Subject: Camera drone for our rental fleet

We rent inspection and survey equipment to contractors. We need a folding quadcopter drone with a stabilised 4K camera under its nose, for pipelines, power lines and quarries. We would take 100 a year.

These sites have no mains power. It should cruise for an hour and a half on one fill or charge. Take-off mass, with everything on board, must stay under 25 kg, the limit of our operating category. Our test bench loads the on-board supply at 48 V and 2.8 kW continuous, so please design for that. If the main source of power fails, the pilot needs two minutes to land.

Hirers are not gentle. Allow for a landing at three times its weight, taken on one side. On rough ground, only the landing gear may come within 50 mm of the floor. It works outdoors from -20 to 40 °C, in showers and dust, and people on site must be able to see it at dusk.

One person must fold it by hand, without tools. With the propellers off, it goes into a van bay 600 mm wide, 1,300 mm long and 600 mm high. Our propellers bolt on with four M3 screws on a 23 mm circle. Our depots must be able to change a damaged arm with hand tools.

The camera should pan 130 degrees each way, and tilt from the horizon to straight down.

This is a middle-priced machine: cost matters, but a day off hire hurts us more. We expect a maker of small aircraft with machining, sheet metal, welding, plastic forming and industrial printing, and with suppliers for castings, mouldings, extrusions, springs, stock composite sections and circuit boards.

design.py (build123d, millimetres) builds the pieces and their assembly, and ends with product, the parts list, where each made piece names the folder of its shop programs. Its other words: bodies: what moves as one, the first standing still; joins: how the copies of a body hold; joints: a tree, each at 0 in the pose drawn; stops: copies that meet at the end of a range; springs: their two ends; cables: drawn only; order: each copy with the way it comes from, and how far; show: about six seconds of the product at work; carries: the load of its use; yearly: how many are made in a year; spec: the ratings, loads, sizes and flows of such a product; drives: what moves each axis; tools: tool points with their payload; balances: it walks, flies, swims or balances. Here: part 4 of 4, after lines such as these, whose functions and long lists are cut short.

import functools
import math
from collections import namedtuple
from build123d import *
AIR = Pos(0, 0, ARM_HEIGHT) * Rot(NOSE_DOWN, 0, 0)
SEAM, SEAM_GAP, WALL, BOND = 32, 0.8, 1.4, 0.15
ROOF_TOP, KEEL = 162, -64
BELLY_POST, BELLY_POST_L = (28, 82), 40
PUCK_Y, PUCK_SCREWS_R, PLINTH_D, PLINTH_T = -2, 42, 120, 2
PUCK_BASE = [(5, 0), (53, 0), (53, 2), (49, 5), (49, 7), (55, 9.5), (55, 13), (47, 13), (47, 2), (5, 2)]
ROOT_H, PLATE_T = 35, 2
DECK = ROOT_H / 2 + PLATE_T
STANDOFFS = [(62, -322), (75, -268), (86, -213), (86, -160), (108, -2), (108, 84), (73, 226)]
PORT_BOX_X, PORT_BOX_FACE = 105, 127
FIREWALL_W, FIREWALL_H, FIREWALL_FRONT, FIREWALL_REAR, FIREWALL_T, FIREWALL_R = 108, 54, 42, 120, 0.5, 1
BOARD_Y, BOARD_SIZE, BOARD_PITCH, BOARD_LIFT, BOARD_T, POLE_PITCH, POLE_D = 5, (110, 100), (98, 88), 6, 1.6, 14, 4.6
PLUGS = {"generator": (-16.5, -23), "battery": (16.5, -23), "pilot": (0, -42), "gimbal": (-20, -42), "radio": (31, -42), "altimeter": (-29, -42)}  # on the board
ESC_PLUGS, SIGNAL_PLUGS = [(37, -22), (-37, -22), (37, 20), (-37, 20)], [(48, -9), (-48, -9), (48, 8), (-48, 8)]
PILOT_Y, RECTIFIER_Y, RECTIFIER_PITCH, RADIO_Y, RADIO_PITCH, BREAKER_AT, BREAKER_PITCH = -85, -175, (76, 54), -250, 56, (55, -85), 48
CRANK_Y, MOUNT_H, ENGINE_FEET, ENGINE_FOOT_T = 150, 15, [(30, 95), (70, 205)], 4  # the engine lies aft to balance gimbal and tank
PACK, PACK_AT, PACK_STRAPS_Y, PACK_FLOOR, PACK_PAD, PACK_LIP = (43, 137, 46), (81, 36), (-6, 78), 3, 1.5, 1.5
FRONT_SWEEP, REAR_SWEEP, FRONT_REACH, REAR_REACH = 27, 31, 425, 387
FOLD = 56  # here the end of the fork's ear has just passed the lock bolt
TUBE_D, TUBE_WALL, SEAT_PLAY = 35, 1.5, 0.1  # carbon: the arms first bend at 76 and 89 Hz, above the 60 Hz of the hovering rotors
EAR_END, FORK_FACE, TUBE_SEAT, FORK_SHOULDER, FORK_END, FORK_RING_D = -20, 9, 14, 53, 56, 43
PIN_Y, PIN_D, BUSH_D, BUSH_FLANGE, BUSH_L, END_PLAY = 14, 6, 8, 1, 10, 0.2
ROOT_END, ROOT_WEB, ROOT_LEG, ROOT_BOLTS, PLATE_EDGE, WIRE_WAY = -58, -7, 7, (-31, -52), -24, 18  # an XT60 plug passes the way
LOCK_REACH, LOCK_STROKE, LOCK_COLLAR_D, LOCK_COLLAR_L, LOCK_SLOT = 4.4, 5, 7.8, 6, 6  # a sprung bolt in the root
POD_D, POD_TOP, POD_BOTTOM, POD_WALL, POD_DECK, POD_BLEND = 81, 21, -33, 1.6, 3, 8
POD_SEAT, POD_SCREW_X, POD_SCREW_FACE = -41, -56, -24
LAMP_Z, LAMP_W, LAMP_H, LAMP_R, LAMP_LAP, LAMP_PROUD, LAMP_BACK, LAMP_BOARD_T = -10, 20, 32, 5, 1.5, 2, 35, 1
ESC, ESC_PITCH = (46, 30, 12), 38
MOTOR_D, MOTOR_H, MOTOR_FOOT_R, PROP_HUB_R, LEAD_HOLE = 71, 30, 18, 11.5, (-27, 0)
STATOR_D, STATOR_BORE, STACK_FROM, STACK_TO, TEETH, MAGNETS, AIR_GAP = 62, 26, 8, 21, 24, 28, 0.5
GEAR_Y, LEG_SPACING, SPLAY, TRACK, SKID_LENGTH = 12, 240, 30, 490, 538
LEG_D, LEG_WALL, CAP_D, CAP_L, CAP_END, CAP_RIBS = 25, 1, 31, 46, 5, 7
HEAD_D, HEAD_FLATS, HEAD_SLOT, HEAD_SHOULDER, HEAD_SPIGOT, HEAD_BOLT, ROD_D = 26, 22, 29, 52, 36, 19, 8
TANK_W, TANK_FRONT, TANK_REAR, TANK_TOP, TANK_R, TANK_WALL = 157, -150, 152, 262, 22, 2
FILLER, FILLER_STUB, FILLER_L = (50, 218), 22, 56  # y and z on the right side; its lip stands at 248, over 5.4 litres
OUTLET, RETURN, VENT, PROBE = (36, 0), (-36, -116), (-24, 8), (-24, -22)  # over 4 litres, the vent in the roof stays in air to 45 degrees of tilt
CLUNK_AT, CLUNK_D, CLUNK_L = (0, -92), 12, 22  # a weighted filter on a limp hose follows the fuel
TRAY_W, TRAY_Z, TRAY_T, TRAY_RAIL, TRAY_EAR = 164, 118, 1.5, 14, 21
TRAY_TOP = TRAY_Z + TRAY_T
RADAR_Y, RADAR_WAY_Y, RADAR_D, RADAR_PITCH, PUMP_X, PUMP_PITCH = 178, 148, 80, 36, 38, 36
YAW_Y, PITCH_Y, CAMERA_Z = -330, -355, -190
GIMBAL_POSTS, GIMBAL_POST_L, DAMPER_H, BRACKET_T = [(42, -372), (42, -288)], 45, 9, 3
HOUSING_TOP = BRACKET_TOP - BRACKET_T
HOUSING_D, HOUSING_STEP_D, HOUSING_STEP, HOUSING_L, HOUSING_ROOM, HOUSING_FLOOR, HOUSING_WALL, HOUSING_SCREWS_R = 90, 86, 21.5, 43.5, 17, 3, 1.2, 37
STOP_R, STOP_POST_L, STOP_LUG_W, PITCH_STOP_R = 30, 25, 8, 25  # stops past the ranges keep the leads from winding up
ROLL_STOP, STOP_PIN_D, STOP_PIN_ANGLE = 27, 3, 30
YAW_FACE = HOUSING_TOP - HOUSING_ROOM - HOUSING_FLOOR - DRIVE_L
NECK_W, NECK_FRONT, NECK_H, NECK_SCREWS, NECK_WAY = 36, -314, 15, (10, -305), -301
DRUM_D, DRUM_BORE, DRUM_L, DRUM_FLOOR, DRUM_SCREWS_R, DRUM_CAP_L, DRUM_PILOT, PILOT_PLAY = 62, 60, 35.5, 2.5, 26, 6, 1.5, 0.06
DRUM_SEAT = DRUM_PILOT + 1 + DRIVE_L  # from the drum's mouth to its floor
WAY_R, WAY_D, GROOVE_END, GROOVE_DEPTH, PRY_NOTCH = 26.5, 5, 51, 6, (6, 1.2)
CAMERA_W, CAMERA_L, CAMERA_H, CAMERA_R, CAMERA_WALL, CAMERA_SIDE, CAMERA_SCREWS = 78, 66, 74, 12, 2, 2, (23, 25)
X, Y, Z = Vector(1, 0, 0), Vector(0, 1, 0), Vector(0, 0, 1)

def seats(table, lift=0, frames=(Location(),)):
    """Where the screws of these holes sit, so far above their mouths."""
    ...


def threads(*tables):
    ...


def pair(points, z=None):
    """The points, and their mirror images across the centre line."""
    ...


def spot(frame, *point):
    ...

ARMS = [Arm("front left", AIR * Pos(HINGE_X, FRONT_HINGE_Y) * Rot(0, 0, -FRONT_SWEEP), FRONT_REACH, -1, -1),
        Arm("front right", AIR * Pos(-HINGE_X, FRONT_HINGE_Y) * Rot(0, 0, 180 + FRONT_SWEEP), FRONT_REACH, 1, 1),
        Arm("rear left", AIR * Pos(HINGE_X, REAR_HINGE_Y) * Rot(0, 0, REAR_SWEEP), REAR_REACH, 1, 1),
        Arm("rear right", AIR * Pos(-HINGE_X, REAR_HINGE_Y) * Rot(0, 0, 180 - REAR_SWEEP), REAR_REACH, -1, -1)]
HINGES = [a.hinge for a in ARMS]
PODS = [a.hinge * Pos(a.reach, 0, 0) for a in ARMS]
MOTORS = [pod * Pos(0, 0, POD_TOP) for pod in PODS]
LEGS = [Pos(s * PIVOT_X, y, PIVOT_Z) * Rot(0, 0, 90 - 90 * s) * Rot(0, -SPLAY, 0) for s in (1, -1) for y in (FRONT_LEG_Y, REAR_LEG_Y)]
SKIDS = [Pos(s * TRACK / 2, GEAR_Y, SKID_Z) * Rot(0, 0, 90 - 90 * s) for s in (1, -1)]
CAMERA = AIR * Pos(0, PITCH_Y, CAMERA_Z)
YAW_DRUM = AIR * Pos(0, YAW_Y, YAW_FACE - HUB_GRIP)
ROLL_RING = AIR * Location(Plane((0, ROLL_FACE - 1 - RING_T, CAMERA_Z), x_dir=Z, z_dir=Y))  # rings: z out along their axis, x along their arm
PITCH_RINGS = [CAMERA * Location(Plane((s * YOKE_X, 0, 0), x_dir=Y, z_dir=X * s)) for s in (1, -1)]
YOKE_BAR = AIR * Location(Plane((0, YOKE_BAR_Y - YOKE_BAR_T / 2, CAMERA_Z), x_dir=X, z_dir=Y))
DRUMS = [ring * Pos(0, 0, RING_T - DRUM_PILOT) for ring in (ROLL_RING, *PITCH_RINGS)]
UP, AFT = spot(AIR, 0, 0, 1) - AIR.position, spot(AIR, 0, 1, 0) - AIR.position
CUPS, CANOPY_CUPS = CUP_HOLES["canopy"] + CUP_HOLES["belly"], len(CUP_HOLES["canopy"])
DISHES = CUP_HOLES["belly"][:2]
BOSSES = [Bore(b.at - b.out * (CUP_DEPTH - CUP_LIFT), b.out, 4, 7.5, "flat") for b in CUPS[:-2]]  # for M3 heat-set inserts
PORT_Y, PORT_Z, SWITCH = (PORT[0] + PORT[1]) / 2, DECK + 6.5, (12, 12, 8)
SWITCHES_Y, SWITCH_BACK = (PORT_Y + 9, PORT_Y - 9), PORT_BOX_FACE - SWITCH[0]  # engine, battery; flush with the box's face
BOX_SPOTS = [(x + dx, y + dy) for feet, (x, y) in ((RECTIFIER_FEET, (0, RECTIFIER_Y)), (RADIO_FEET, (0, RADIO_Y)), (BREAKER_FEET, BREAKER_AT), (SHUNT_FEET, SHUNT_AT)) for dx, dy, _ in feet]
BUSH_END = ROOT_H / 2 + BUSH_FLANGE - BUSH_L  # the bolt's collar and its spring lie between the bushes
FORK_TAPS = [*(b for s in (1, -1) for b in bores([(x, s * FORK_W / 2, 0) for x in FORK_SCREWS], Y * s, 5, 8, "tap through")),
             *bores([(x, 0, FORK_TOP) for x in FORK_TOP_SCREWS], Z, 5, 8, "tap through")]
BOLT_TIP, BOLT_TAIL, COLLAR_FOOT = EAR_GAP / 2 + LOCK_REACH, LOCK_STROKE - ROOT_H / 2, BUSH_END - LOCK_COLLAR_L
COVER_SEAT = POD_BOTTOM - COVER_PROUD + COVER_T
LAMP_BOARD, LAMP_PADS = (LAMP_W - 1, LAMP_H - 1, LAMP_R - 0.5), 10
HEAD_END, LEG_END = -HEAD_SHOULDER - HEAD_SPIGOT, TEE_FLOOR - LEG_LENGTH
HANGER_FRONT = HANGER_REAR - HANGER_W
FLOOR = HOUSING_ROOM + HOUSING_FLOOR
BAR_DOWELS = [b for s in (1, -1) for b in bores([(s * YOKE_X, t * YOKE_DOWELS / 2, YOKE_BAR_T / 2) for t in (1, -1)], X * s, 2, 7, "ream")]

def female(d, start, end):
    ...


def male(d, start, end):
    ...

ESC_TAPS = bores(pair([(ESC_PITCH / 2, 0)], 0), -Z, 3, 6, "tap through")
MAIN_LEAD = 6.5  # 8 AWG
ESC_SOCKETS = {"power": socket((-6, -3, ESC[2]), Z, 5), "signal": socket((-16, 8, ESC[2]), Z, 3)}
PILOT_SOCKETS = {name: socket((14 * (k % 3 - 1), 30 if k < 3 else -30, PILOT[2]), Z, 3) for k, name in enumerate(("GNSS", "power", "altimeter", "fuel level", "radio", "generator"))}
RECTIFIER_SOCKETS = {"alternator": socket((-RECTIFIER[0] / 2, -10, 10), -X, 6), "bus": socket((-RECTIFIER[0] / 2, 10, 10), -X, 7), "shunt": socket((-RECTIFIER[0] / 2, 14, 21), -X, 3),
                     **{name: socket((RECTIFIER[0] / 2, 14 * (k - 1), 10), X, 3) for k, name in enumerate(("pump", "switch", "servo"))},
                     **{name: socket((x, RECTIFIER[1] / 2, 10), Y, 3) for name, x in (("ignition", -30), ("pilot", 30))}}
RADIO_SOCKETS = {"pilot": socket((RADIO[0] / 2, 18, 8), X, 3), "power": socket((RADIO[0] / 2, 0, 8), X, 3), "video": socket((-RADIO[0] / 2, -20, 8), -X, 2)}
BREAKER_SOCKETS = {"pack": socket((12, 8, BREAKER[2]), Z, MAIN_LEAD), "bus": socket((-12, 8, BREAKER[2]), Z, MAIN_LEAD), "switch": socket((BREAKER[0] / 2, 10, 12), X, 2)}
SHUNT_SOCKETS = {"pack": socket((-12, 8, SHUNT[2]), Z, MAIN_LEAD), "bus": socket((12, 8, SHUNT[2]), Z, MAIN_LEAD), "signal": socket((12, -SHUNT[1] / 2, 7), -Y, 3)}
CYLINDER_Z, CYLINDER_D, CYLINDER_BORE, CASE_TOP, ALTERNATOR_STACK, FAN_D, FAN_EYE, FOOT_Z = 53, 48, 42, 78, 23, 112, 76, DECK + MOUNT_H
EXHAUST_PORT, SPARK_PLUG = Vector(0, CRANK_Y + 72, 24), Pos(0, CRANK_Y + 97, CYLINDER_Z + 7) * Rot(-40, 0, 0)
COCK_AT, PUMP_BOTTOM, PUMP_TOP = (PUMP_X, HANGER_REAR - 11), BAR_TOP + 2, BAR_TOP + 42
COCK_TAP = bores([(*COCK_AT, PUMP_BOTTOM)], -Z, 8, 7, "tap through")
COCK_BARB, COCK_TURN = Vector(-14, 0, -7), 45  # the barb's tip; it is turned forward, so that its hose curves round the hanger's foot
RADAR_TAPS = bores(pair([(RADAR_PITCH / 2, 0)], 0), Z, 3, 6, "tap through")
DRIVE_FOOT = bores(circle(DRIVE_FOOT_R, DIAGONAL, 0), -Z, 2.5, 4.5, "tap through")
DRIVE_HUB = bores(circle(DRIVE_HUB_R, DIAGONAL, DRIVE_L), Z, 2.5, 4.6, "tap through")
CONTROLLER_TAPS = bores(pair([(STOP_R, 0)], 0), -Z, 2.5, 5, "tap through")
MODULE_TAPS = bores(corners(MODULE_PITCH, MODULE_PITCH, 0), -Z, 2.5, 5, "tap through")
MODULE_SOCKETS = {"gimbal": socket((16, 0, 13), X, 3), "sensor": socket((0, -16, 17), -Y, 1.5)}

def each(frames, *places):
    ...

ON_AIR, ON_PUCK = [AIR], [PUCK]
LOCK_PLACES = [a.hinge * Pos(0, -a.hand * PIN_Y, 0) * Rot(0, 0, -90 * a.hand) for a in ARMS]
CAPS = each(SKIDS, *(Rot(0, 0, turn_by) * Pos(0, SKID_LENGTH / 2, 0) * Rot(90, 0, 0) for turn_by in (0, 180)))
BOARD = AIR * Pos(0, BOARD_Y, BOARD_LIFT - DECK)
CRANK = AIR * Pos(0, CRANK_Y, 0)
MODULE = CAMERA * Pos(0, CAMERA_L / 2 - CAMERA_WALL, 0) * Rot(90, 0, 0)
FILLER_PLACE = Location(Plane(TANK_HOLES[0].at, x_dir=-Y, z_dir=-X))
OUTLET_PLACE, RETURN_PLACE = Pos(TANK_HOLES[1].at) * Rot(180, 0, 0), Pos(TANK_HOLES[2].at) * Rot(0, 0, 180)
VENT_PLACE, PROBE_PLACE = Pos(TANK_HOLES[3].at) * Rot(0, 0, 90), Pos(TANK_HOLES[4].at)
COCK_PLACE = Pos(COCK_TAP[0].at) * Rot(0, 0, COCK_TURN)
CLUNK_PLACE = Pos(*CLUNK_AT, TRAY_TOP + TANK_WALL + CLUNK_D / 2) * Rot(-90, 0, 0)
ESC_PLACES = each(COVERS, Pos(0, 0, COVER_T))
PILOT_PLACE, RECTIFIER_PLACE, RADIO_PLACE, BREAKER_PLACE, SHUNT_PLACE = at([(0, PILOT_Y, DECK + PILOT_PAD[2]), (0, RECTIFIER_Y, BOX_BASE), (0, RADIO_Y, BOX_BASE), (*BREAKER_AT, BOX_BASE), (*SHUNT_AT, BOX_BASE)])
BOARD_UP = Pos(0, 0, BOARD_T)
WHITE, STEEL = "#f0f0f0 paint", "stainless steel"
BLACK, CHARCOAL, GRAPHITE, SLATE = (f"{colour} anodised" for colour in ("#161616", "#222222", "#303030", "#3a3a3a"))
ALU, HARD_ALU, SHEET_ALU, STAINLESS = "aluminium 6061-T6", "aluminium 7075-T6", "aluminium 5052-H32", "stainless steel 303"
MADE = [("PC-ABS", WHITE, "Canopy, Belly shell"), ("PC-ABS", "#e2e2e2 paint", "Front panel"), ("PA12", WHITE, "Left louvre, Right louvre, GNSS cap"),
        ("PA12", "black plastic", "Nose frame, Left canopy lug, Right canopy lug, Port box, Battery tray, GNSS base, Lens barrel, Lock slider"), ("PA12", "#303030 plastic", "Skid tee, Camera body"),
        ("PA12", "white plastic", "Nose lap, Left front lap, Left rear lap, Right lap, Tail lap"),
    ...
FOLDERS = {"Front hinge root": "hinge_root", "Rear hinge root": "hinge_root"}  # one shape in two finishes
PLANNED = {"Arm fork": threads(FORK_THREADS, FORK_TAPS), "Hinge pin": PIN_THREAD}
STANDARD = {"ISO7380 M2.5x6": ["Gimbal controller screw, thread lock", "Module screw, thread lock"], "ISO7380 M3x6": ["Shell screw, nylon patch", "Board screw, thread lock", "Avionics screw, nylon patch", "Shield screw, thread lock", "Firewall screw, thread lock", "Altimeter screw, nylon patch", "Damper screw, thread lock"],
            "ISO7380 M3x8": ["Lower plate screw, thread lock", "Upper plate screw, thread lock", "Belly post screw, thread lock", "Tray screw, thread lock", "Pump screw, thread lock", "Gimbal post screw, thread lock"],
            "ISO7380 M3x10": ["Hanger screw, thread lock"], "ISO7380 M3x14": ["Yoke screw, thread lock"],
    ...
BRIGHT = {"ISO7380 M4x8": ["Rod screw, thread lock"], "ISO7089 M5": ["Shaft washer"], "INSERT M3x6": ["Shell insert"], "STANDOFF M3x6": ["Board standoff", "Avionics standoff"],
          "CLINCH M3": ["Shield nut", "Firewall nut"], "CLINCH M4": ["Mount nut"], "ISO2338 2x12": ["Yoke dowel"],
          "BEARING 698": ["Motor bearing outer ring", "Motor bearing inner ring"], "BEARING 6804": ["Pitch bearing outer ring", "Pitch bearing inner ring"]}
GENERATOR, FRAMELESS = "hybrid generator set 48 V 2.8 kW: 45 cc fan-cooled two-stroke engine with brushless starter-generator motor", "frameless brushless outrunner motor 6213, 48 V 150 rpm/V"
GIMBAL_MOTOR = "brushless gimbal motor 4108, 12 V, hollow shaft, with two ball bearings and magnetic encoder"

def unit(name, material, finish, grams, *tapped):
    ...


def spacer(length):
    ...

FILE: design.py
def carbon_tube(d, wall, length, colour):
    grams = math.pi * (d - wall) * wall * length * 1.55e-3
    return unit(f"roll-wrapped carbon fibre tube {d} x {d - 2 * wall:g} x {length:.0f}, drilled", "carbon fibre", f"{colour} plastic", round(grams))


UNITS = {**{f"{end} arm tube": carbon_tube(TUBE_D, TUBE_WALL, reach + POD_SEAT - TUBE_SEAT, "#4a4a4a") for end, reach in (("Front", FRONT_REACH), ("Rear", REAR_REACH))},
         **{f"{end} leg tube": carbon_tube(LEG_D, LEG_WALL, -HEAD_SHOULDER - LEG_END, "#3a3a3a") for end in ("Front", "Rear")},
         "Skid tube": carbon_tube(LEG_D, LEG_WALL, SKID_LENGTH - 2 * CAP_END, "#3a3a3a"),
         "Frame standoff": spacer(ROOT_H), "Belly post": spacer(BELLY_POST_L), "Gimbal post": spacer(GIMBAL_POST_L), "Brace spacer": unit("spacer tube 7 x 3.2 x 19", ALU, BLACK, 2),
         "Housing spacer": unit("spacer tube 5 x 3.2 x 17", ALU, "aluminium", 0.5), "Drum spacer": unit("spacer tube 4.5 x 3.2 x 25", ALU, "aluminium", 0.5),
         **{f"{name} stop pin": unit(f"slotted spring pin ISO 8752 {STOP_PIN_D} x {length}", "stainless spring steel 301", STEEL, grams) for name, length, grams in (("Pitch", 12, 0.4), ("Roll", 18, 0.6))},
         "Yaw stop post": unit(f"hexagon spacer M4x{STOP_POST_L}, female both ends", ALU, BLACK, 2.2, female(4, 0, 10)), "Nose washer": unit("large washer ISO 7093 M3", "stainless steel 304", "blackened steel", 0.3),
         "Preload wave spring": unit("crest-to-crest wave spring 8.5 x 11.8, free height 4.3, 20 N at 1.5", "stainless spring steel 301", STEEL, 0.3),
         "Duct seal": unit("self-adhesive silicone sponge strip 8 x 6, 200 C", "silicone", "#8a3a28 rubber", 10),
         "Hinge bush": unit("flanged plain bush 6 x 8 x 10", "phosphor bronze", "bronze", 2.5), "Rod washer": unit("large washer ISO 7093 M4", "stainless steel 304", "blackened steel", 0.8),
         **{f"{name} grommet": unit(f"silicone grommet sleeve {size}", "silicone", "black rubber", grams)
            for name, size, grams in (("Root", "18 x 16", 1.4), ("Drum", "5 x 27.5", 0.2), ("Hub", "6 x 16", 0.3), ("Neck", "5 x 18", 0.2))},
         "Rivet nut": unit("blind rivet nut M4", ALU, BLACK, 0.6, female(4, 1, -9)),
         "Eye bolt": unit("eye bolt DIN 444 M4", "stainless steel 304", "blackened steel", 4, {**male(4, 0, 0), "from": (6, 0, 0), "to": (17, 0, 0)}),
         "Engine": unit(GENERATOR, "aluminium A380", "aluminium", 2760), "Flywheel": unit(GENERATOR, "steel C45", "steel", 840), "Fan cover": unit(GENERATOR, ALU, BLACK, 150),
         "Muffler": unit(GENERATOR, "stainless steel 304", "chrome", 480), "Air filter": unit(GENERATOR, "PA6", "#c03020 plastic", 50), "Throttle servo": unit(GENERATOR, "PA6", "black plastic", 60),
         "Ignition coil": unit(GENERATOR, "PA6", "#28406e plastic", 120),
         "Engine mount": unit("silicone vibration mount 20 x 15, M4 male and female", "silicone", "black rubber", 11, male(4, 0, -6), female(4, MOUNT_H, MOUNT_H - 5)),
         "Generator controller": unit("generator controller with rectifier, starter, over-voltage trip, fuel pump output and 80 A fuse, 48 V 70 A; "
                                      "CC-CV charge regulator with CAN input for a shunt, charge limit 8 A, cut-off 50.4 V", ALU, "#b0b4b8 paint", 240),
         "Battery current sensor": unit("two-way current sensor 60 V 200 A with 0.2 milliohm shunt and CAN output", ALU, BLACK, 35),
         "Battery isolator and fuse": unit("anti-spark battery switch 60 V 200 A with 150 A fuse", ALU, BLACK, 95), "Battery switch": unit("sealed slide switch, two poles, on off, 60 V 0.5 A", "PA6", "black plastic", 3),
         "Battery pack": unit("lithium polymer battery 6S 22.2 V 4 Ah 60C with protection and thermistor", "PP", "#1c1c1c plastic", 590),
         "Battery pad": unit("self-adhesive anti-slip battery pad 1.5 mm", "silicone", "black rubber", 9),
         "Battery strap": unit("hook-and-loop webbing strap 20 mm", "fabric", "black fabric", 4), "Tank strap": unit("hook-and-loop webbing strap 20 mm, long", "fabric", "black fabric", 16),
         "Flight controller": unit("flight controller 5 V with two inertial units and barometer", "PC-ABS", "#e07018 plastic", 75),
         "Damping foam": unit("double-sided damping foam pad 3 mm", "foam", "grey foam", 2),
         "Radio link": unit("control and video radio link 12 V 6 W with inside antennas", "PC-ABS", "black plastic", 75),
         "GNSS receiver": unit("GNSS receiver with antenna and compass 5 V", "PC-ABS", "#c8b890 plastic", 35),
         "Engine switch": unit("sealed slide switch, stop idle run, 30 V 1 A", "PA6", "black plastic", 4),
         "Radar altimeter": unit("radar altimeter 24 GHz 12 V 2 W", "PC-ABS", "#2c2c2c plastic", 110, *threads(RADAR_TAPS)),
         "Speed controller": unit("sensorless speed controller 48 V 40 A, 60 A peak", ALU, "#a02020 paint", 45, *threads(ESC_TAPS)),
         "Motor stator": unit(FRAMELESS, "electrical steel M270-35A", "copper", 165), "Motor magnet rotor": unit(FRAMELESS, "steel C45", "#161616 paint", 85),
         "Filler neck": unit("spin-weld fuel filler neck 32 mm with sealed cap", "HDPE", "black plastic", 42),
         "Tank vent": unit("spin-weld fuel tank vent with roll-over valve", "HDPE", "black plastic", 6), "Fuel clunk": unit("weighted fuel pick-up with felt filter", "stainless steel 304", STEEL, 12),
         "Fuel level probe": unit("capacitive fuel level probe 5 V in a spin-weld boss", "HDPE", "black plastic", 22),
         "Tank outlet": unit("spin-weld fuel tank outlet with inner barb", "HDPE", "black plastic", 4), "Tank return": unit("spin-weld fuel hose elbow", "HDPE", "black plastic", 3),
         "Fuel pump": unit("fuel pump 12 V 3 W with interference suppression", "PA6", "#262626 plastic", 55, *threads(COCK_TAP)), "Fuel cock": unit("fuel cock M8", ALU, "#b82424 paint", 6, male(8, 0, 6)),
         "Gimbal damper": unit("rubber ball damper M3, male and female", "silicone", "#505050 rubber", 2.5, female(3, 0, 4), male(3, DAMPER_H, DAMPER_H + 6)),
         "Gimbal motor stator": unit(GIMBAL_MOTOR, ALU, "copper", 55, *threads(DRIVE_FOOT)), "Gimbal motor rotor": unit(GIMBAL_MOTOR, "steel C45", "#161616 paint", 35, *threads(DRIVE_HUB)),
         "Gimbal controller": unit("three-axis brushless gimbal controller 12 V 1.5 A", "FR4", "#1c5c30 plastic", 16, *threads(CONTROLLER_TAPS)),
         "Camera module": unit("4K camera module with lens, 12 V 3 W", ALU, "#585c60 paint", 85, *threads(MODULE_TAPS)),
         "Inertial sensor": unit("gimbal inertial sensor module 3.3 V", "FR4", "#1c5c30 plastic", 2), "Lens window": unit("coated glass window 42 x 1.5", "glass", "clear", 5)}


def copies(name, count, turn=0):
    """The names of count copies; turn counts the arm, leg or joint that they belong to."""
    return [f"{name}-{turn * count + k + 1}" for k in range(count)]


def one(turn, *names):
    return [f"{name}-{turn + 1}" for name in names]


def axis(frame, way=Z):
    return spot(frame, *way) - frame.position


def put(names, way=None, travel=60):
    names = [names] if isinstance(names, str) else names
    return {"put": names} if way is None else {"put": names, "from": tuple(way), "travel": travel}


def group(name, steps, way, travel):
    return [{"group": name, "steps": steps}, put(f"@{name}", way, travel)]


def screws(names, places, travel=30):
    """One step for each way that these screws go in."""
    ways = {}
    for name, place in zip(names, places):
        ways.setdefault(tuple(round(v, 4) + 0 for v in axis(place)), []).append(name)
    return [put(some, way, travel) for way, some in ways.items()]


def hinge_root(k):
    return f"{'Front' if k < 2 else 'Rear'} hinge root-{k % 2 + 1}"


def arm_tube(k):
    return f"{'Front' if k < 2 else 'Rear'} arm tube-{k % 2 + 1}"


def leg_tube(k):
    return f"{'Rear' if k % 2 else 'Front'} leg tube-{k // 2 + 1}"


def arm_steps(k):
    arm, out = ARMS[k], axis(HINGES[k], X)
    outer, inner = copies("Motor bearing outer ring", 2, k), copies("Motor bearing inner ring", 2, k)
    rotor = [put(one(k, "Motor bell")), put(one(k, "Motor shaft"), UP, 30), put(one(k, "Motor magnet rotor"), -UP, 30)]
    motor = [put(one(k, "Motor base")), put([outer[0], inner[0]], -UP, 20), put([outer[1], inner[1]], UP, 20), put(one(k, "Motor stator"), UP, 30), put(one(k, "Preload wave spring"), UP, 20),
             *group(f"{arm.name} bell", rotor, UP, 40), put(one(k, "Shaft washer"), -UP, 20), put(one(k, "Shaft screw, thread lock"), -UP, 20)]
    cover = [put(one(k, "Pod cover")), put(one(k, "Speed controller"), UP, 20), put(copies("Speed controller screw, thread lock", 2, k), -UP, 20)]
    steps = [put(one(k, "Arm fork")), put(arm_tube(k), out), *screws(copies("Fork set screw, thread lock", 6, k), seats(FORK_TAPS, 0, [arm.hinge])), put(one(k, "Motor pod"), out),
             put(one(k, "Pod set screw, thread lock"), -UP, 30), *group(f"{arm.name} lamp", [put(one(k, "Lamp lens")), put(one(k, "Lamp board"), -out, 20)], out, 30),
             *group(f"{arm.name} motor", motor, UP, 40), put(copies("Motor screw, thread lock", 4, k), -UP, 70), *group(f"{arm.name} cover", cover, -UP, 40), put(copies("Cover screw, thread lock", 4, k), -UP, 20)]
    drawn_back = {name: tuple(-UP * LOCK_STROKE) for name in lock_parts(k)}
    return [{"group": f"{arm.name} arm", "steps": steps}, {**put(f"@{arm.name} arm", out, 80), "aside": drawn_back}, put(one(k, "Hinge pin"), -UP, 70)]


def lock_parts(k):
    return one(k, "Lock bolt", "Lock slider", "Slider screw, thread lock")


def root_steps(k):
    bushes, side = copies("Hinge bush", 4, k), axis(LOCK_PLACES[k], X)
    steps = [put(hinge_root(k)), put(bushes[2:], -UP, 20), put(one(k, "Lock spring"), UP, 40), put(one(k, "Lock bolt"), UP, 40), put(bushes[:2], UP, 20),
             put(one(k, "Lock slider"), side, 20), put(one(k, "Slider screw, thread lock"), side, 30), put(one(k, "Root grommet"), -axis(HINGES[k], X), 70)]
    return group(f"root {k + 1}", steps, UP, 60)


def gear_steps(side):
    legs, up = (2 * side, 2 * side + 1), axis(LEGS[2 * side])
    out = axis(SKIDS[side], X)
    steps = [put(one(side, "Skid tube"))]
    for k, end in zip(legs, (-Y, Y)):
        eyes = [side + 1, side + 3] * (k % 2)
        steps += [put(one(k, "Skid tee"), end, 190), put(copies("Skid screw", 2, k), out, 20), put(leg_tube(k), up), put(one(k, "Tee bolt"), axis(LEGS[k], X)), put(one(k, "Tee nut"), -axis(LEGS[k], X), 20),
                  put(one(k, "Leg collar"), up), put(one(k, "Leg head"), up), put(copies("Collar screw, thread lock", 2, k), axis(LEGS[k], -Y), 20)]
        for n in eyes:
            steps += [put(f"Rivet nut-{n}", -axis(LEGS[k], X), 30), *group(f"eye {n}", [put(f"Eye bolt-{n}"), put(f"Eye jam nut-{n}", axis(LEGS[k], X), 20)], -axis(LEGS[k], X), 30)]
    steps += screws(copies("Skid cap", 2, side), each(CAPS[2 * side:2 * side + 2], Rot(180, 0, 0)), 60)
    front, rear = legs
    return [*group(f"gear {side + 1}", steps, -up, 120), {"put": one(front, "Pivot rod"), "path": [(0, 40, 0), tuple(out * 60)]}, {"put": one(side, "Rod coupling"), "path": [(0, 40, 0), tuple(out * 60)]},
            put(one(rear, "Pivot rod"), Y, 150), put(copies("Coupling set screw, thread lock", 2, side), out, 40),
            *({"put": one(k, name), "path": [tuple(end * reach), tuple(out * 60)]} for k, end in zip(legs, (-Y, Y))
              for name, reach in (("Rod washer", 4), ("Rod screw, thread lock", 12), ("Leg bolt", 34))), *({"put": one(k, "Leg nut"), "path": [tuple(end * 12), tuple(out * 60)]} for k, end in zip(legs, (Y, -Y)))]


def motor_in_drum(k, out):
    """Drum k: 0 behind the roll ring, 1 at the camera's left, 2 the idle one at its right."""
    inner = one(k + 1, "Gimbal motor stator", "Gimbal motor rotor") if k < 2 else "Roll counterweight-1"
    motor = [put(inner, -out, 40), put(copies("Stator screw, thread lock", 4, k + 1), out, 20)]
    steps = [put(one(k, "Motor drum")), *motor, put(copies("Drum screw, thread lock", 3, k), out, 50), put(copies("Drum spacer", 3, k), -out, 40)]
    return [*group(f"drum {k + 1}", steps, out, 40), *[put(one(k, "Drum grommet"), out, 50)] * (k < 2), put(one(k, "Drum cap"), out, 20)]


def camera_side_steps(k, out, way):
    return group(f"camera side {k + 1}", [put(one(k, "Camera side")), put(one(k, "Pitch stop screw"), out, 20), put(one(k, "Pitch stop nut"), -out, 20)], way, 30)


CUP_NAMES = [*copies("Screw cup", CANOPY_CUPS), *copies("Nose cup", 2), *copies("Screw cup", len(CUPS) - 2)[CANOPY_CUPS:]]
IN_CANOPY, IN_BELLY = slice(CANOPY_CUPS), slice(CANOPY_CUPS, None)
LAPS = one(0, "Nose lap", "Left front lap", "Left rear lap", "Right lap", "Tail lap")


def shell_cups(some):
    return screws(CUP_NAMES[some], seats(CUPS[some], 0, ON_AIR), 20)


def shell_screws(some):
    return screws(copies("Shell screw, nylon patch", len(CUPS))[some], seats(CUPS[some], 0, ON_AIR), 20)

def inserts(numbers):
    return screws([f"Shell insert-{k + 1}" for k in numbers], seats([BOSSES[k] for k in numbers], 0, ON_AIR), 15)


GENERATOR_SET = one(0, "Engine", "Flywheel", "Fan cover", "Muffler", "Air filter", "Throttle servo", "Ignition coil")
NOSE_INSERTS = [0, 1, *range(CANOPY_CUPS, len(BOSSES))]
UPPER_DECK = [put("Upper plate-1"), put([*copies("Avionics standoff", len(BOX_SPOTS)), *copies("Mount nut", 4), *copies("Firewall nut", 4)], -UP, 20), put(copies("Shield nut", 4), UP, 20),
              put("Heat shield-1", -UP, 20), put(copies("Shield screw, thread lock", 4), -UP, 90), put("Duct seal-1", UP, 20),
              *(step for k, side in enumerate(("Left", "Right")) for step in group(f"{side} lug", [put(f"{side} canopy lug-1"), *inserts([2 + k])], UP, 30)),
              *group("port", [put("Port box-1"), put(["Engine switch-1", "Battery switch-1"], X, 30)], UP, 30), put(copies("Battery tray", 2), UP, 30), put(copies("Deck screw", 10), -UP, 20)]
AVIONICS = [put("Power board-1", UP), put(copies("Board screw, thread lock", 4), UP), put(["Generator controller-1", "Radio link-1", "Battery isolator and fuse-1", "Battery current sensor-1", "Damping foam-1", *copies("Engine mount", 4)], UP),
            put(copies("Avionics screw, nylon patch", len(BOX_SPOTS)), UP), put("Flight controller-1", UP), put("Firewall-1", UP), put(copies("Firewall screw, thread lock", 4), UP)]
TANK = [put("Fuel tank-1"), put("Tank outlet-1", -Z, 30), {"put": ["Fuel clunk-1"], "path": [(0, 0, FILLER[1] - CLUNK_PLACE.position.Z), (0, FILLER[0] - CLUNK_AT[1], 0), (-TANK_W, 0, 0)]},
        put("Filler neck-1", -X, 20), put(["Tank return-1", "Tank vent-1", "Fuel level probe-1"], Z, 150)]
CRADLE = [put("Cradle tray-1"), put(["Front cross bar-1", "Rear cross bar-1"], Z), put(copies("Tray screw, thread lock", 4), -Z, 20), put("Radar altimeter-1", -Z), put(copies("Altimeter screw, nylon patch", 2), Z, 20),
          *group("pump", [put("Fuel pump-1"), put("Fuel cock-1", -Z, 20)], -Y, 40), put(copies("Pump screw, thread lock", 2), -Y, 30),
          *group("tank", TANK, Z, 80), {"put": ["Tank strap-1"], "in_place": "threaded"}]
CAMERA_CASE = [put("Camera body-1"), {"put": ["Inertial sensor-1"], "path": [tuple(UP * 16), tuple(-AFT * 60)]}, put("Camera module-1", -AFT, 80), put(copies("Module screw, thread lock", 4), AFT, 20),
               *group("lens", [put("Lens barrel-1"), put("Lens window-1", -AFT, 20)], -AFT, 30), *camera_side_steps(1, -X, -X), put(copies("Camera screw", 4, 1), -X, 20)]
GIMBAL = [put("Yaw housing-1"), put("Yaw stop post-1", -UP, 40), put("Yaw stop screw, thread lock-1", UP, 30), put(one(0, "Gimbal motor stator", "Gimbal motor rotor"), -UP, 40), put(copies("Stator screw, thread lock", 4), UP, 30), put("Gimbal controller-1", UP, 30),
          put(copies("Gimbal controller screw, thread lock", 2), -UP, 40), put(copies("Housing spacer", 4), UP, 20), put("Gimbal bracket-1", UP, 20), put(copies("Housing screw, thread lock", 4), UP, 40), put(copies("Gimbal damper", 4), UP, 20),
          put(copies("Damper screw, thread lock", 4), -UP, 60), put(copies("Gimbal post", 4), UP, 20),
          *group("yaw link", [put("Yaw drum-1"), put("Yaw arm-1", -UP, 20), put([*copies("Neck screw, thread lock", 2), "Neck grommet-1"], UP, 40), put(copies("Roll stop pin", 2), AFT, 30), *motor_in_drum(0, AFT)], -UP, 40),
          put(copies("Hub screw, thread lock", 4), -UP, 30), *group("yoke bar", [put("Yoke bar-1"), *screws(copies("Yoke dowel", 4), seats(BAR_DOWELS, 0, [YOKE_BAR]))], -AFT, 60),
          put([*copies("Hub screw, thread lock", 4, 1), "Hub grommet-1"], -AFT, 60),
          *group("pitch drive", [put("Yoke arm-1"), *motor_in_drum(1, X), *camera_side_steps(0, X, -X), put([*copies("Hub screw, thread lock", 4, 2), "Hub grommet-2"], -X, 30)], X, 60), put(copies("Yoke screw, thread lock", 2), X, 50),
          *group("camera", CAMERA_CASE, -X, 110), put(copies("Camera screw", 4), X, 70),
          *group("pitch idler", [put("Yoke arm-2"), put(copies("Pitch stop pin", 2), X, 20), put(one(0, "Pitch bearing outer ring", "Pitch bearing inner ring"), -X, 20), *motor_in_drum(2, -X)], -X, 40), put(copies("Yoke screw, thread lock", 2, 1), -X, 50)]
CANOPY = [put("Canopy-1"), put("Front panel-1", -UP, 140), {"put": ["Left louvre-1"], "path": [(-30, 0, 0), tuple(-UP * 130)]}, {"put": ["Right louvre-1"], "path": [(30, 0, 0), tuple(-UP * 130)]},
          *shell_cups(IN_CANOPY), *(put(name, UP, 30) for name in one(0, "GNSS plinth", "GNSS base", "GNSS receiver", "GNSS cap")), put(copies("GNSS screw", 3), -UP, 140)]
BELLY = [put("Belly shell-1"), *shell_cups(IN_BELLY), put(LAPS[:-1], UP, 30), *group("tail lap", [put(LAPS[-1]), *inserts(range(4, CANOPY_CUPS))], UP, 30)]
FRAME_POSTS = len(pair(STANDOFFS))
ORDER = [put("Lower plate-1"), put(copies("Board standoff", 4), -UP, 20), *(step for k in range(4) for step in root_steps(k)),
         put(copies("Frame standoff", FRAME_POSTS), UP), put([*copies("Root screw, thread lock", 16), *copies("Lower plate screw, thread lock", FRAME_POSTS)], -UP, 30),
         put(["Front bulkhead-1", "Rear bulkhead-1", "Hanger-1", *copies("Belly post", 2)], -UP),
         put([*copies("Bulkhead screw, thread lock", 8), *copies("Hanger screw, thread lock", 3), *copies("Belly post screw, thread lock", 2)], UP),
         *group("upper deck", UPPER_DECK, UP, 100), put([*copies("Root screw, thread lock", 16, 1), *copies("Upper plate screw, thread lock", FRAME_POSTS)], UP), *AVIONICS,
         *group("nose", [put("Nose frame-1"), *inserts(NOSE_INSERTS)], -AFT, 80), put(copies("Nose bolt", 2), UP), put(copies("Nose nut", 2), -UP, 20),
         *group("belly", BELLY, -UP, 300), *screws(copies("Nose washer", 2), seats(DISHES, 0, ON_AIR), 20), *shell_screws(IN_BELLY), *(step for k in range(4) for step in arm_steps(k)),
         put(copies("Gear stay", 2), -Z), put(copies("Stay screw, thread lock", 4), -Z), *gear_steps(0), *gear_steps(1),
         put("Side brace-1", X), put("Side brace screw-1", Y), {"put": ["Side brace nut-1"], "path": [(0, -8.5, 0), (40, 0, 0)]},
         {"group": "cradle", "steps": CRADLE}, {"put": ["@cradle"], "path": [(0, 4, 0), (0, 0, -280)]}, put(copies("Hanger bolt, thread lock", 2), -Y),
         put([*copies("Upper brace", 2), *copies("Lower brace", 2)], Y, 30), put([*copies("Brace screw, thread lock", 4), *copies("Eye screw", 4)], Y, 30), put(copies("Eye nut", 4), -Y, 20),
         put("Brace spacer-1", X, 30), put("Spacer screw, thread lock-1", -Y, 40),
         put(GENERATOR_SET, UP, 140), put(copies("Engine screw, thread lock", 4), UP, 110), put(copies("Battery pad", 2), UP, 120), put(copies("Battery pack", 2), UP, 120),
         {"put": copies("Battery strap", 4), "in_place": "threaded"},
         {"group": "gimbal", "steps": GIMBAL}, {"put": ["@gimbal"], "path": [tuple(-UP * 50), tuple(-AFT * 220)]}, put(copies("Gimbal post screw, thread lock", 4), UP),
         *group("canopy", CANOPY, UP, 160), *shell_screws(IN_CANOPY)]

BODIES, JOINTS = {"airframe": []}, []
# Under "press", the shell inserts are melted in, standoffs and nuts are clinched, and grommets and skid caps hold by their own stretch
# Under "tie", straps close by hook and loop; under "weld", the tank's fittings are spun in; under "glue", the pads are self-adhesive
JOINS = [*([name, "Canopy-1", "glue"] for name in CUP_NAMES[IN_CANOPY] + one(0, "Front panel", "Left louvre", "Right louvre")), *([name, "Belly shell-1", "glue"] for name in CUP_NAMES[IN_BELLY] + LAPS),
         *([f"Shell insert-{k + 1}", "Nose frame-1" if k in NOSE_INSERTS else {2: "Left canopy lug-1", 3: "Right canopy lug-1"}.get(k, "Tail lap-1"), "press"] for k in range(len(BOSSES))),
         *([name, "Lower plate-1", "press"] for name in copies("Board standoff", 4)), ["Duct seal-1", "Upper plate-1", "glue"],
         *([name, "Upper plate-1", "press"] for name in copies("Avionics standoff", len(BOX_SPOTS)) + copies("Mount nut", 4) + copies("Shield nut", 4) + copies("Firewall nut", 4)),
         ["GNSS receiver-1", "GNSS base-1", "glue"], *([name, "Port box-1", "glue"] for name in one(0, "Engine switch", "Battery switch")),
         ["Damping foam-1", "Upper plate-1", "glue"], ["Flight controller-1", "Damping foam-1", "glue"], *([*one(k, "Battery pad", "Battery tray"), "glue"] for k in range(2)),
         *([f"Battery strap-{k + 1}", held, "tie"] for k in range(4) for held in one(k // 2, "Battery pack", "Battery tray")), ["Tank strap-1", "Fuel tank-1", "tie"], ["Tank strap-1", "Cradle tray-1", "tie"],
         *([name, "Fuel tank-1", "weld"] for name in one(0, "Filler neck", "Tank outlet", "Tank return", "Tank vent", "Fuel level probe")),
         *([pin, seat, "press"] for name, count, seat in (("Pitch stop pin", 2, "Yoke arm-2"), ("Roll stop pin", 2, "Yaw arm-1"), ("Yoke dowel", 4, "Yoke bar-1")) for pin in copies(name, count)),
         *([*one(k, "Drum cap", "Motor drum"), "press"] for k in range(3)),
         *([name, seat, "press"] for name, seat in zip([*copies("Drum grommet", 2), *copies("Hub grommet", 2), "Neck grommet-1"], ("Motor drum-1", "Motor drum-2", "Yoke bar-1", "Camera side-1", "Yaw arm-1"))),
         ["Pitch bearing outer ring-1", "Yoke arm-2", "press"], ["Lens barrel-1", "Camera body-1", "glue"], ["Lens window-1", "Lens barrel-1", "glue"], ["Inertial sensor-1", "Camera body-1", "glue"]]
for k, arm in enumerate(ARMS):
    BODIES[f"{arm.name} arm"] = [arm_tube(k), *one(k, "Arm fork", "Hinge pin", "Motor pod", "Pod set screw, thread lock", "Pod cover", "Speed controller", "Lamp lens", "Lamp board", "Motor base", "Motor stator"),
                                 *copies("Fork set screw, thread lock", 6, k), *copies("Cover screw, thread lock", 4, k), *copies("Speed controller screw, thread lock", 2, k), *copies("Motor screw, thread lock", 4, k),
                                 *copies("Motor bearing outer ring", 2, k)]
    BODIES[f"{arm.name} rotor"] = [*one(k, "Motor shaft", "Motor bell", "Motor magnet rotor", "Preload wave spring", "Shaft washer", "Shaft screw, thread lock"), *copies("Motor bearing inner ring", 2, k)]
    BODIES[f"{arm.name} lock"] = lock_parts(k)
    JOINTS += [{"name": f"{arm.name} fold", "type": "hinge", "on": "airframe", "moves": f"{arm.name} arm", "at": tuple(spot(arm.hinge, 0, arm.hand * PIN_Y, 0)), "axis": tuple(UP * arm.hand),
                "range": [0, FOLD], "after": {f"{arm.name} lock": LOCK_STROKE}, "holds_by": one(k, "Lock bolt", "Arm fork")},  # its rotor's torque presses each arm on to the open stop
               {"name": f"{arm.name} lock", "type": "slide", "on": "airframe", "moves": f"{arm.name} lock", "at": tuple(LOCK_PLACES[k].position), "axis": tuple(-UP), "range": [0, LOCK_STROKE]},
               {"name": f"{arm.name} rotor", "type": "hinge", "on": f"{arm.name} arm", "moves": f"{arm.name} rotor", "at": tuple(spot(MOTORS[k], 0, 0, MOTOR_H / 2)), "axis": tuple(UP)}]
    JOINS += [*([bush, hinge_root(k), "press"] for bush in copies("Hinge bush", 4, k) + one(k, "Root grommet")), *([arm_tube(k), socket, "glue"] for socket in one(k, "Arm fork", "Motor pod")),
              *([*one(k, *names), "glue"] for names in (("Lamp lens", "Motor pod"), ("Lamp board", "Lamp lens"), ("Motor stator", "Motor base"), ("Motor magnet rotor", "Motor bell"))),
              [*one(k, "Motor shaft", "Motor bell"), "press"], *([ring, *one(k, "Motor base"), "press"] for ring in copies("Motor bearing outer ring", 2, k)),
              [leg_tube(k), f"Leg head-{k + 1}", "glue"], [leg_tube(k), f"Leg collar-{k + 1}", "clamp"], [f"Skid cap-{k + 1}", f"Skid tube-{k // 2 + 1}", "press"],
              [f"Skid tee-{k + 1}", f"Skid tube-{k // 2 + 1}", "glue"], [f"Rivet nut-{k + 1}", f"Rear leg tube-{k % 2 + 1}", "crimp"]]
BODIES["crankshaft"] = ["Flywheel-1"]
BODIES["gimbal yaw link"] = [*one(0, "Gimbal motor rotor", "Yaw drum", "Yaw arm", "Motor drum", "Drum cap", "Drum grommet", "Neck grommet"), "Gimbal motor stator-2", *copies("Hub screw, thread lock", 4),
                             *copies("Neck screw, thread lock", 2), *copies("Roll stop pin", 2), *copies("Stator screw, thread lock", 4, 1), *copies("Drum screw, thread lock", 3), *copies("Drum spacer", 3)]
BODIES["gimbal yoke"] = ["Gimbal motor rotor-2", "Yoke bar-1", "Gimbal motor stator-3", "Pitch bearing outer ring-1", "Roll counterweight-1", "Hub grommet-1", "Drum grommet-2", *copies("Hub screw, thread lock", 4, 1), *copies("Yoke arm", 2), *copies("Yoke screw, thread lock", 4),
                         *copies("Pitch stop pin", 2), *copies("Yoke dowel", 4),
                         *(name for k in (1, 2) for name in (*one(k, "Motor drum", "Drum cap"), *copies("Stator screw, thread lock", 4, k + 1), *copies("Drum screw, thread lock", 3, k), *copies("Drum spacer", 3, k)))]
BODIES["camera"] = ["Gimbal motor rotor-3", "Hub grommet-2", *one(0, "Pitch bearing inner ring", "Camera body", "Camera module", "Inertial sensor", "Lens barrel", "Lens window"), *copies("Hub screw, thread lock", 4, 2),
                    *copies("Camera side", 2), *copies("Pitch stop screw", 2), *copies("Pitch stop nut", 2), *copies("Camera screw", 8), *copies("Module screw, thread lock", 4)]
GIMBAL_AXES = [("gimbal yaw", "airframe", "gimbal yaw link", YAW_DRUM, UP, 150), ("gimbal roll", "gimbal yaw link", "gimbal yoke", ROLL_RING, AFT, 25), ("gimbal pitch", "gimbal yoke", "camera", CAMERA, X, 120)]
JOINTS += [*({"name": name, "type": "hinge", "on": on, "moves": moves, "at": tuple(frame.position), "axis": tuple(way), "range": [-swing, swing]} for name, on, moves, frame, way, swing in GIMBAL_AXES),
           {"name": "crankshaft", "type": "hinge", "on": "airframe", "moves": "crankshaft", "at": tuple(spot(CRANK, 0, 0, CASE_TOP)), "axis": tuple(UP)}]


def lead(d, finish, *runs):
    """A cable along the corners of its runs (body, frame, points), each bent to three diameters or more where there is room."""
    stops = [(body, spot(frame, *p)) for body, frame, *points in runs for p in points]
    steps = [b - a for (_, a), (_, b) in zip(stops, stops[1:])]
    through = [[stops[0][0], tuple(stops[0][1]), tuple(steps[0].normalized())]]
    for k, (body, corner) in enumerate(stops[1:-1]):
        before, after = steps[k].normalized(), steps[k + 1].normalized()
        room = min(steps[k].length * (0.49 if k else 0.9), steps[k + 1].length * (0.49 if k < len(steps) - 2 else 0.9))
        back = min(max(3.1 * d * math.tan(math.radians(before.get_angle(after)) / 2), d), room)
        through += [[body, tuple(corner - before * back), tuple(before)], [body, tuple(corner + after * back), tuple(after)]]
    return {"d": d, "finish": finish, "through": [*through, [stops[-1][0], tuple(stops[-1][1]), tuple(steps[-1].normalized())]]}


def plug(place, rise):
    return ("airframe", BOARD * BOARD_UP, (*place, 0), (*place, rise))


def inside(*points):
    return ("airframe", AIR, *points)


def outside(*points):
    return ("airframe", Location(), *points)


def out_of(frame, where, run, body="airframe"):
    """The straight run out of a unit's socket."""
    return (body, frame, where.at, where.at + where.out * run)


def into(run):
    return run[:2] + run[:1:-1]


SLACK_X = 85  # between the plates each arm's leads bow out this far and lie untied: the folding arm draws on that slack


def arm_leads(k):
    arm, body, esc_top = ARMS[k], f"{ARMS[k].name} arm", COVER_SEAT + ESC[2]
    bow = lambda z: inside((math.copysign(SLACK_X, ESC_PLUGS[k][0]), BOARD_Y + ESC_PLUGS[k][1], z))
    through_hinge = lambda z: (("airframe", arm.hinge, (ROOT_END - 14, -arm.hand * 6, z), (ROOT_END + 20, arm.hand * 7, z), (ROOT_WEB - 6, 0, z)), (body, arm.hinge, (FORK_END, 0, z)))
    to_esc = lambda name, z: into(out_of(ESC_PLACES[k], ESC_SOCKETS[name], z - esc_top, body))
    return [lead(5, RED, plug(ESC_PLUGS[k], 23), bow(2.5), *through_hinge(2.5), to_esc("power", 2.5)),
            lead(3, CORD, plug(SIGNAL_PLUGS[k], 16), bow(-3), *through_hinge(-3), to_esc("signal", -3)),
            lead(4, CORD, (body, PODS[k], (-ESC[0] / 2, -8, esc_top - 3), (LEAD_HOLE[0], -6, -8), (*LEAD_HOLE, 8), (*LEAD_HOLE, POD_TOP + STACK_FROM - 2.5))),
            lead(2, CORD, (body, PODS[k], (ESC[0] / 2, 0, LAMP_Z - LAMP_PADS), (LAMP_BACK - LAMP_BOARD_T, 0, LAMP_Z - LAMP_PADS)))]


DRUM_TURN = DRUM_L + DRUM_CAP_L - 2.7  # where the gimbal's harness turns under a drum's cap


def round_drum(body, drum):
    """From a ring's cable hole past the motor, and back into its hollow shaft."""
    return (body, drum, (WAY_R, 0, DRUM_TURN), (0, 0, DRUM_TURN), (0, 0, DRUM_SEAT - 12))


def motor_branch(body, drum):
    """The wires that leave the harness for a drum's own motor and encoder."""
    return lead(1.5, CORD, (body, drum, (WAY_R / 2, 0, DRUM_TURN), (6.5, 0, DRUM_TURN - 3), (6.5, 0, DRUM_SEAT)))


def from_switch(y):
    return inside((SWITCH_BACK, y, PORT_Z), (PORT_BOX_X + 2.5, y, PORT_Z), (PORT_BOX_X + 2.5, y, SEAM + 12))


def from_pilot(name, rise):
    return out_of(PILOT_PLACE, PILOT_SOCKETS[name], rise)


def from_rectifier(name, run):
    return out_of(RECTIFIER_PLACE, RECTIFIER_SOCKETS[name], run)


def from_shunt(name, run):
    return out_of(SHUNT_PLACE, SHUNT_SOCKETS[name], run)


def from_pack(x, run):
    return inside((x, PACK_AT[1] - PACK[1] / 2, PACK_Z), (x, PACK_AT[1] - PACK[1] / 2 - run, PACK_Z))


def battery_pad(pole, rise):
    return into(plug((PLUGS["battery"][0] + pole * POLE_PITCH / 2, PLUGS["battery"][1]), rise))


def to_altimeter(x):
    return inside((x, RADAR_WAY_Y, 0), (x, RADAR_WAY_Y, KEEL - 14)), outside((x, RADAR_Y, TANK_TOP - 12), (x, RADAR_Y, TRAY_Z))


def hose_way(side):
    """From the belly's slot aft under the frame, clear of the wiring, and up behind the firewall to the carburettor."""
    inlet_y, inlet_z = CRANK_Y - 48, CYLINDER_Z + 6
    return [(side * x, y, z) for x, y, z in ((SLOT_X, -192, -58), (26, -172, -48), (34, 46, -48), (34, 66, -10), (34, 66, inlet_z), (36, inlet_y, inlet_z), (17, inlet_y, inlet_z))]


RED, CORD, HOSE = "red rubber", "black rubber", "#262626 rubber"
BOX_Z, PACK_Z, OVER_WALL = DECK + 12, DECK + 44, DECK + FIREWALL_H + 8
SLOT_X = 8  # leads and hoses leave the belly beside the hanger
# Rails.
#   48 V: the alternator through the generator controller and its 80 A fuse (58 A lasting, 65 A peak), and two 6S packs in series (240 A) through the 200 A isolator and its 150 A fuse.
#      Both reach the power board by AS150 plugs on soldered 8 AWG tails. Four speed controllers, 13 A hovering and 35 A peak each, by XT60 and a 14 AWG pair;
#      three phases from each to its motor, which has no encoder or brake.
#      On 25 inch propellers, the largest that clear each other, it cruises on 1.8 kW. Hovering with 3 kg of fuel (19.6 kg) takes 2.5 of the generator's lasting 2.8 kW; the packs alone last 3.5 minutes.
#   Charging: the packs' only minus lead passes through the 200 A current sensor, whose four-core lead (5 V and CAN) goes to the generator controller's charge regulator.
#      This closes the throttle as far as keeps the charge at 8 A (2C), holds 48 V once the packs have reached it, and cuts the generator off at 50.4 V. Discharge is not limited.
#      Without the sensor's signal it does not start the engine; in flight it raises the voltage no further, and has the flight controller land.
#   Three converters on the power board, each behind its own fuse, bear 100 V; two suppressors hold a load dump to 73 V. Their plugs are latching JST XA.
#      5 V, 1 A: flight controller, and through it GNSS receiver and fuel level probe (0.7 A). The same lead brings it the bus voltage and takes the four motor signals.
#      12 V, 1 A: the radio link alone (0.5 A).
#      12 V, 3 A, with a fuse for each branch: gimbal controller with its three motors, encoders, inertial sensor and camera (1.5 A peak); radar altimeter (0.2 A), whose serial lead
#         goes to the flight controller; the four lamps (0.1 A), whose pair runs with each speed controller's signal wire.
#   The generator controller feeds throttle servo, ignition and fuel pump, and only while its run line is closed. That line passes the engine switch and the battery switch's second pole:
#      the engine switch stops engine and pump and leaves the rotors on battery; the battery switch stops them too and opens the isolator, so that the rotors are dead.
#      In flight they are stopped from the transmitter.
CABLES = [*(cable for k in range(4) for cable in arm_leads(k)),
          lead(7, RED, from_rectifier("bus", 28), inside((-58, -72, 60)), into(plug(PLUGS["generator"], 72))),
          lead(6, CORD, inside((-36, CRANK_Y - 43, CASE_TOP - 1), (-41, 60, OVER_WALL), (-44, -20, OVER_WALL + 12), (-88, -140, 52)), into(from_rectifier("alternator", 44))),
          lead(MAIN_LEAD, RED, from_pack(PACK_AT[0] - 14, 12), into(out_of(BREAKER_PLACE, BREAKER_SOCKETS["pack"], 24))),
          lead(MAIN_LEAD, RED, out_of(BREAKER_PLACE, BREAKER_SOCKETS["bus"], 24), battery_pad(1, 79)),
          lead(MAIN_LEAD, CORD, from_pack(14 - PACK_AT[0], 3), into(from_shunt("pack", 28))),
          lead(MAIN_LEAD, CORD, from_shunt("bus", 37), battery_pad(-1, 84)),
          lead(3, CORD, from_shunt("signal", 14), into(from_rectifier("shunt", 18))),
          lead(MAIN_LEAD, RED, from_pack(PACK_AT[0] + 10, 44), inside((46, -98, 86), (-46, -98, 86)), into(from_pack(-PACK_AT[0] - 10, 44))),
          lead(2, CORD, from_switch(SWITCHES_Y[1] - 2), inside((PORT_BOX_X + 2.5, -50, SEAM + 8)), into(out_of(BREAKER_PLACE, BREAKER_SOCKETS["switch"], 24))),
          lead(2, CORD, from_switch(SWITCHES_Y[1] + 2), into(from_switch(SWITCHES_Y[0] - 2))),
          lead(2, CORD, from_switch(SWITCHES_Y[0] + 2), inside((PORT_BOX_X + 7, 20, 52), (PORT_BOX_X + 5, -140, 46)), into(from_rectifier("switch", 40))),
          lead(3, CORD, plug(PLUGS["pilot"], 62), into(from_pilot("power", 14))),
          lead(3, CORD, from_pilot("GNSS", 28), inside((-14, -230, 76), (0, -230, 112), (0, PUCK_Y, 130), (0, PUCK_Y, ROOF_TOP + PLINTH_T + PUCK_BASE[-1][1]))),  # its loop lets the canopy lift 300 to be unplugged
          lead(3, CORD, from_pilot("generator", 20), inside((34, -116, 56)), into(from_rectifier("pilot", 22))),
          lead(3, CORD, from_pilot("radio", 30), inside((46, RADIO_Y + 22, 64)), into(out_of(RADIO_PLACE, RADIO_SOCKETS["pilot"], 20))),
          lead(2, CORD, from_pilot("fuel level", 12), inside((-18, -132, 48), (-20, -132, -44), (-SLOT_X, -164, -52)), outside((-SLOT_X, -162, 268), (-20, -140, 267)), ("airframe", PROBE_PLACE, (0, -30, 5), (0, -11, 5))),
          lead(2, CORD, from_pilot("altimeter", 12), inside((16, -34, 48), (16, 0, 13), (14, 60, 13)), *to_altimeter(2)),
          lead(3, CORD, from_rectifier("servo", 16), inside((56, -120, 72), (52, 10, OVER_WALL), (48, 60, OVER_WALL), (48, CRANK_Y - 40, 66), (48, CRANK_Y - 20, 66))),
          lead(3, CORD, from_rectifier("ignition", 16), inside((-32, -60, 54), (-50, 20, OVER_WALL), (-49, 60, OVER_WALL), (-48, CRANK_Y - 40, 62), (-48, CRANK_Y - 23, 62))),
          lead(4, CORD, inside((-49, CRANK_Y + 23, 62), (-52, CRANK_Y + 55, 66), spot(SPARK_PLUG, -52, 0, 34), spot(SPARK_PLUG, -9, 0, 34))),
          lead(3, CORD, plug(PLUGS["radio"], 18), inside((30, -190, 4), (54, RADIO_Y + 8, 4)), into(out_of(RADIO_PLACE, RADIO_SOCKETS["power"], 27))),
          lead(3, CORD, plug(PLUGS["gimbal"], 18), inside((-12, -120, 6), (-12, -280, 2), (0, YAW_Y + 8, -6), (0, YAW_Y, -50), (0, YAW_Y, HOUSING_TOP + 2), (-7, YAW_Y, HOUSING_TOP - HOUSING_ROOM + 7.6))),
          lead(2, CORD, out_of(RADIO_PLACE, RADIO_SOCKETS["video"], 14),
               inside((-36, RADIO_Y - 46, BOX_Z), (-8, -350, BOX_Z), (2, -346, -10), (3, YAW_Y - 3, -50), (3, YAW_Y - 3, HOUSING_TOP + 2), (6, YAW_Y - 6, HOUSING_TOP - HOUSING_ROOM + 7.6))),
          lead(2, CORD, inside((0, YAW_Y + 6.5, HOUSING_TOP - HOUSING_ROOM + 6), (0, YAW_Y + 6.5, HOUSING_TOP - FLOOR))),
          # The gimbal's harness: 22 loose PTFE wires of 28 to 34 AWG, threaded before their contacts go into the plugs
          lead(3, CORD, inside((0, YAW_Y - 6, HOUSING_TOP - HOUSING_ROOM + 6), (0, YAW_Y, HOUSING_TOP - HOUSING_ROOM + 1), (0, YAW_Y, HOUSING_TOP - FLOOR - 4)),
               ("gimbal yaw link", AIR, (0, YAW_Y, YAW_FACE - 8), (0, NECK_WAY, YAW_FACE - 5), (0, NECK_WAY, CAMERA_Z + WAY_R)), round_drum("gimbal yaw link", DRUMS[0]),
               ("gimbal yoke", YOKE_BAR, (0, 0, -2.5)), ("gimbal yoke", PITCH_RINGS[0], (GROOVE_END + 1.5, 0, 1.5), (WAY_R - 1, 0, 1.5)), round_drum("gimbal yoke", DRUMS[1]),
               ("camera", CAMERA, (22, 0, 0), (32, 18, 0)), into(out_of(MODULE, MODULE_SOCKETS["gimbal"], 4, "camera"))),
          motor_branch("gimbal yaw link", DRUMS[0]), motor_branch("gimbal yoke", DRUMS[1]),
          lead(1.5, CORD, out_of(MODULE, MODULE_SOCKETS["sensor"], 9, "camera"), ("camera", CAMERA, (0, 0, -25), (0, 0, CAMERA_WALL + 4 - CAMERA_H / 2))),
          lead(3, CORD, from_rectifier("pump", 18), inside((58, -188, -34), (SLOT_X, -176, -48)), outside((SLOT_X, -170, 230), (26, -168, 200), (26, -166, PUMP_TOP))),
          lead(3, CORD, plug(PLUGS["altimeter"], 25), inside((-22, 60, 13)), *to_altimeter(-2)),
          lead(5, HOSE, ("airframe", CLUNK_PLACE, (0, 0, CLUNK_L / 2), (0, 0, CLUNK_L + 8)), ("airframe", OUTLET_PLACE, (0, 0, -50), (0, 0, -14))),
          lead(6, HOSE, ("airframe", OUTLET_PLACE, (0, 14, 7), (0, 30, 7)), outside((-4, HANGER_FRONT - 3, TRAY_Z - 12)), ("airframe", COCK_PLACE, COCK_BARB - X * 18, COCK_BARB)),
          lead(6, HOSE, outside((PUMP_X, -166, PUMP_TOP), (PUMP_X, -166, 204), (SLOT_X, -186, 236)), inside(*hose_way(1))),
          lead(6, HOSE, inside(*hose_way(-1)[::-1]), outside((-SLOT_X, -188, TANK_TOP - 6), (-24, -168, TANK_TOP - 14)), ("airframe", RETURN_PLACE, (0, 24, 7), (0, 14, 7))),
          lead(5, HOSE, ("airframe", VENT_PLACE, (0, 14, 7)), outside((-56, VENT[1], TANK_TOP + 3.5), (-TRAY_W / 2 - 4, VENT[1], TANK_TOP), (-TRAY_W / 2 - 4, VENT[1], TRAY_Z + 4)))]

product = {
    "name": "Folding hybrid quadcopter drone with gimbal camera, without propellers",
    "yearly": 100,
    "pieces": {**{name: {"folder": FOLDERS.get(name, name.lower().replace(" ", "_")), "material": material, "finish": finish, **({"threads": PLANNED[name]} if name in PLANNED else {})}
                  for material, finish, names in MADE for name in names.split(", ")},
               **{name: {"bought": size, "finish": "blackened steel"} for size, names in STANDARD.items() for name in names},
               **{name: {"bought": size} for size, names in BRIGHT.items() for name in names}, **UNITS},
    "bodies": BODIES,
    "joins": JOINS,
    "joints": JOINTS,
    "stops": [*({"joint": f"{arm.name} fold", "at": angle, "between": [*one(k, "Arm fork"), hinge_root(k)]} for k, arm in enumerate(ARMS) for angle in (0, FOLD)),
              *({"joint": f"{arm.name} lock", "at": 0, "between": [*one(k, "Lock bolt"), copies("Hinge bush", 4, k)[1]]} for k, arm in enumerate(ARMS)),
              *({"joint": f"{arm.name} lock", "at": LOCK_STROKE, "between": [*one(k, "Lock slider"), hinge_root(k)]} for k, arm in enumerate(ARMS))],
    "springs": [{"copy": f"Lock spring-{k + 1}", "from": ["airframe", tuple(spot(LOCK_PLACES[k], 0, 0, -BUSH_END))], "to": [f"{arm.name} lock", tuple(spot(LOCK_PLACES[k], 0, 0, COLLAR_FOOT))]}
                for k, arm in enumerate(ARMS)],
    "drives": [*({"joint": f"{arm.name} rotor", "by": one(k, "Motor stator", "Motor magnet rotor"), "rated": 1.6, "peak": 2.7, "speed": 5000 * 6} for k, arm in enumerate(ARMS)),
               *({"joint": name, "by": one(k, "Gimbal motor stator", "Gimbal motor rotor"), "rated": 0.12, "peak": 0.2, "speed": 120} for k, (name, *_) in enumerate(GIMBAL_AXES)),
               {"joint": "crankshaft", "by": ["Engine-1", "Flywheel-1"], "rated": 2.7, "peak": 3, "speed": 11500 * 6}],  # an engine, held at its speed by the throttle servo

    "tools": [{"on": "Fuel tank-1", "at": (0, (TANK_FRONT + TANK_REAR) / 2, TRAY_TOP), "payload_kg": 3}],
    "balances": True,
    "cables": CABLES,
    "order": ORDER,
    "show": [{"move": {"crankshaft": 1440, **{f"{arm.name} rotor": 1080 * arm.spin for arm in ARMS}, "gimbal yaw": 80, "gimbal pitch": 30}, "seconds": 1.5},
             {"move": {"crankshaft": 2880, **{f"{arm.name} rotor": 2160 * arm.spin for arm in ARMS}, "gimbal yaw": -80, "gimbal roll": 20, "gimbal pitch": 75}, "seconds": 1.5},
             {"move": {"crankshaft": 3600, **{f"{arm.name} rotor": 2880 * arm.spin for arm in ARMS}, "gimbal yaw": 0, "gimbal roll": 0, "gimbal pitch": 0}, "seconds": 1},
             {"move": {f"{arm.name} lock": LOCK_STROKE for arm in ARMS}, "seconds": 0.4},
             {"move": {f"{arm.name} fold": FOLD for arm in ARMS}, "seconds": 1.5},
             {"move": {f"{arm.name} lock": 0 for arm in ARMS}, "seconds": 0.3}],
    "carries": [{"on": ["Fuel tank-1"], "newtons": 30}],
    "spec": {"grams": 14300,
             "size": [1116, None, 544], "volts": 48, "watts": 2800, "use": "aircraft, outdoor", "celsius": [-20, 40],
             "flows": [{"of": "petrol", "bar": 0.1, "in": tuple(spot(FILLER_PLACE, 0, 0, 20)), "out": tuple(spot(OUTLET_PLACE, 0, 12, 7)), "bore": 2.5}],
             "loads": [{"on": f"Motor bell-{k + 1}", "newtons": 88, "way": tuple(UP)} for k in range(4)]},
}
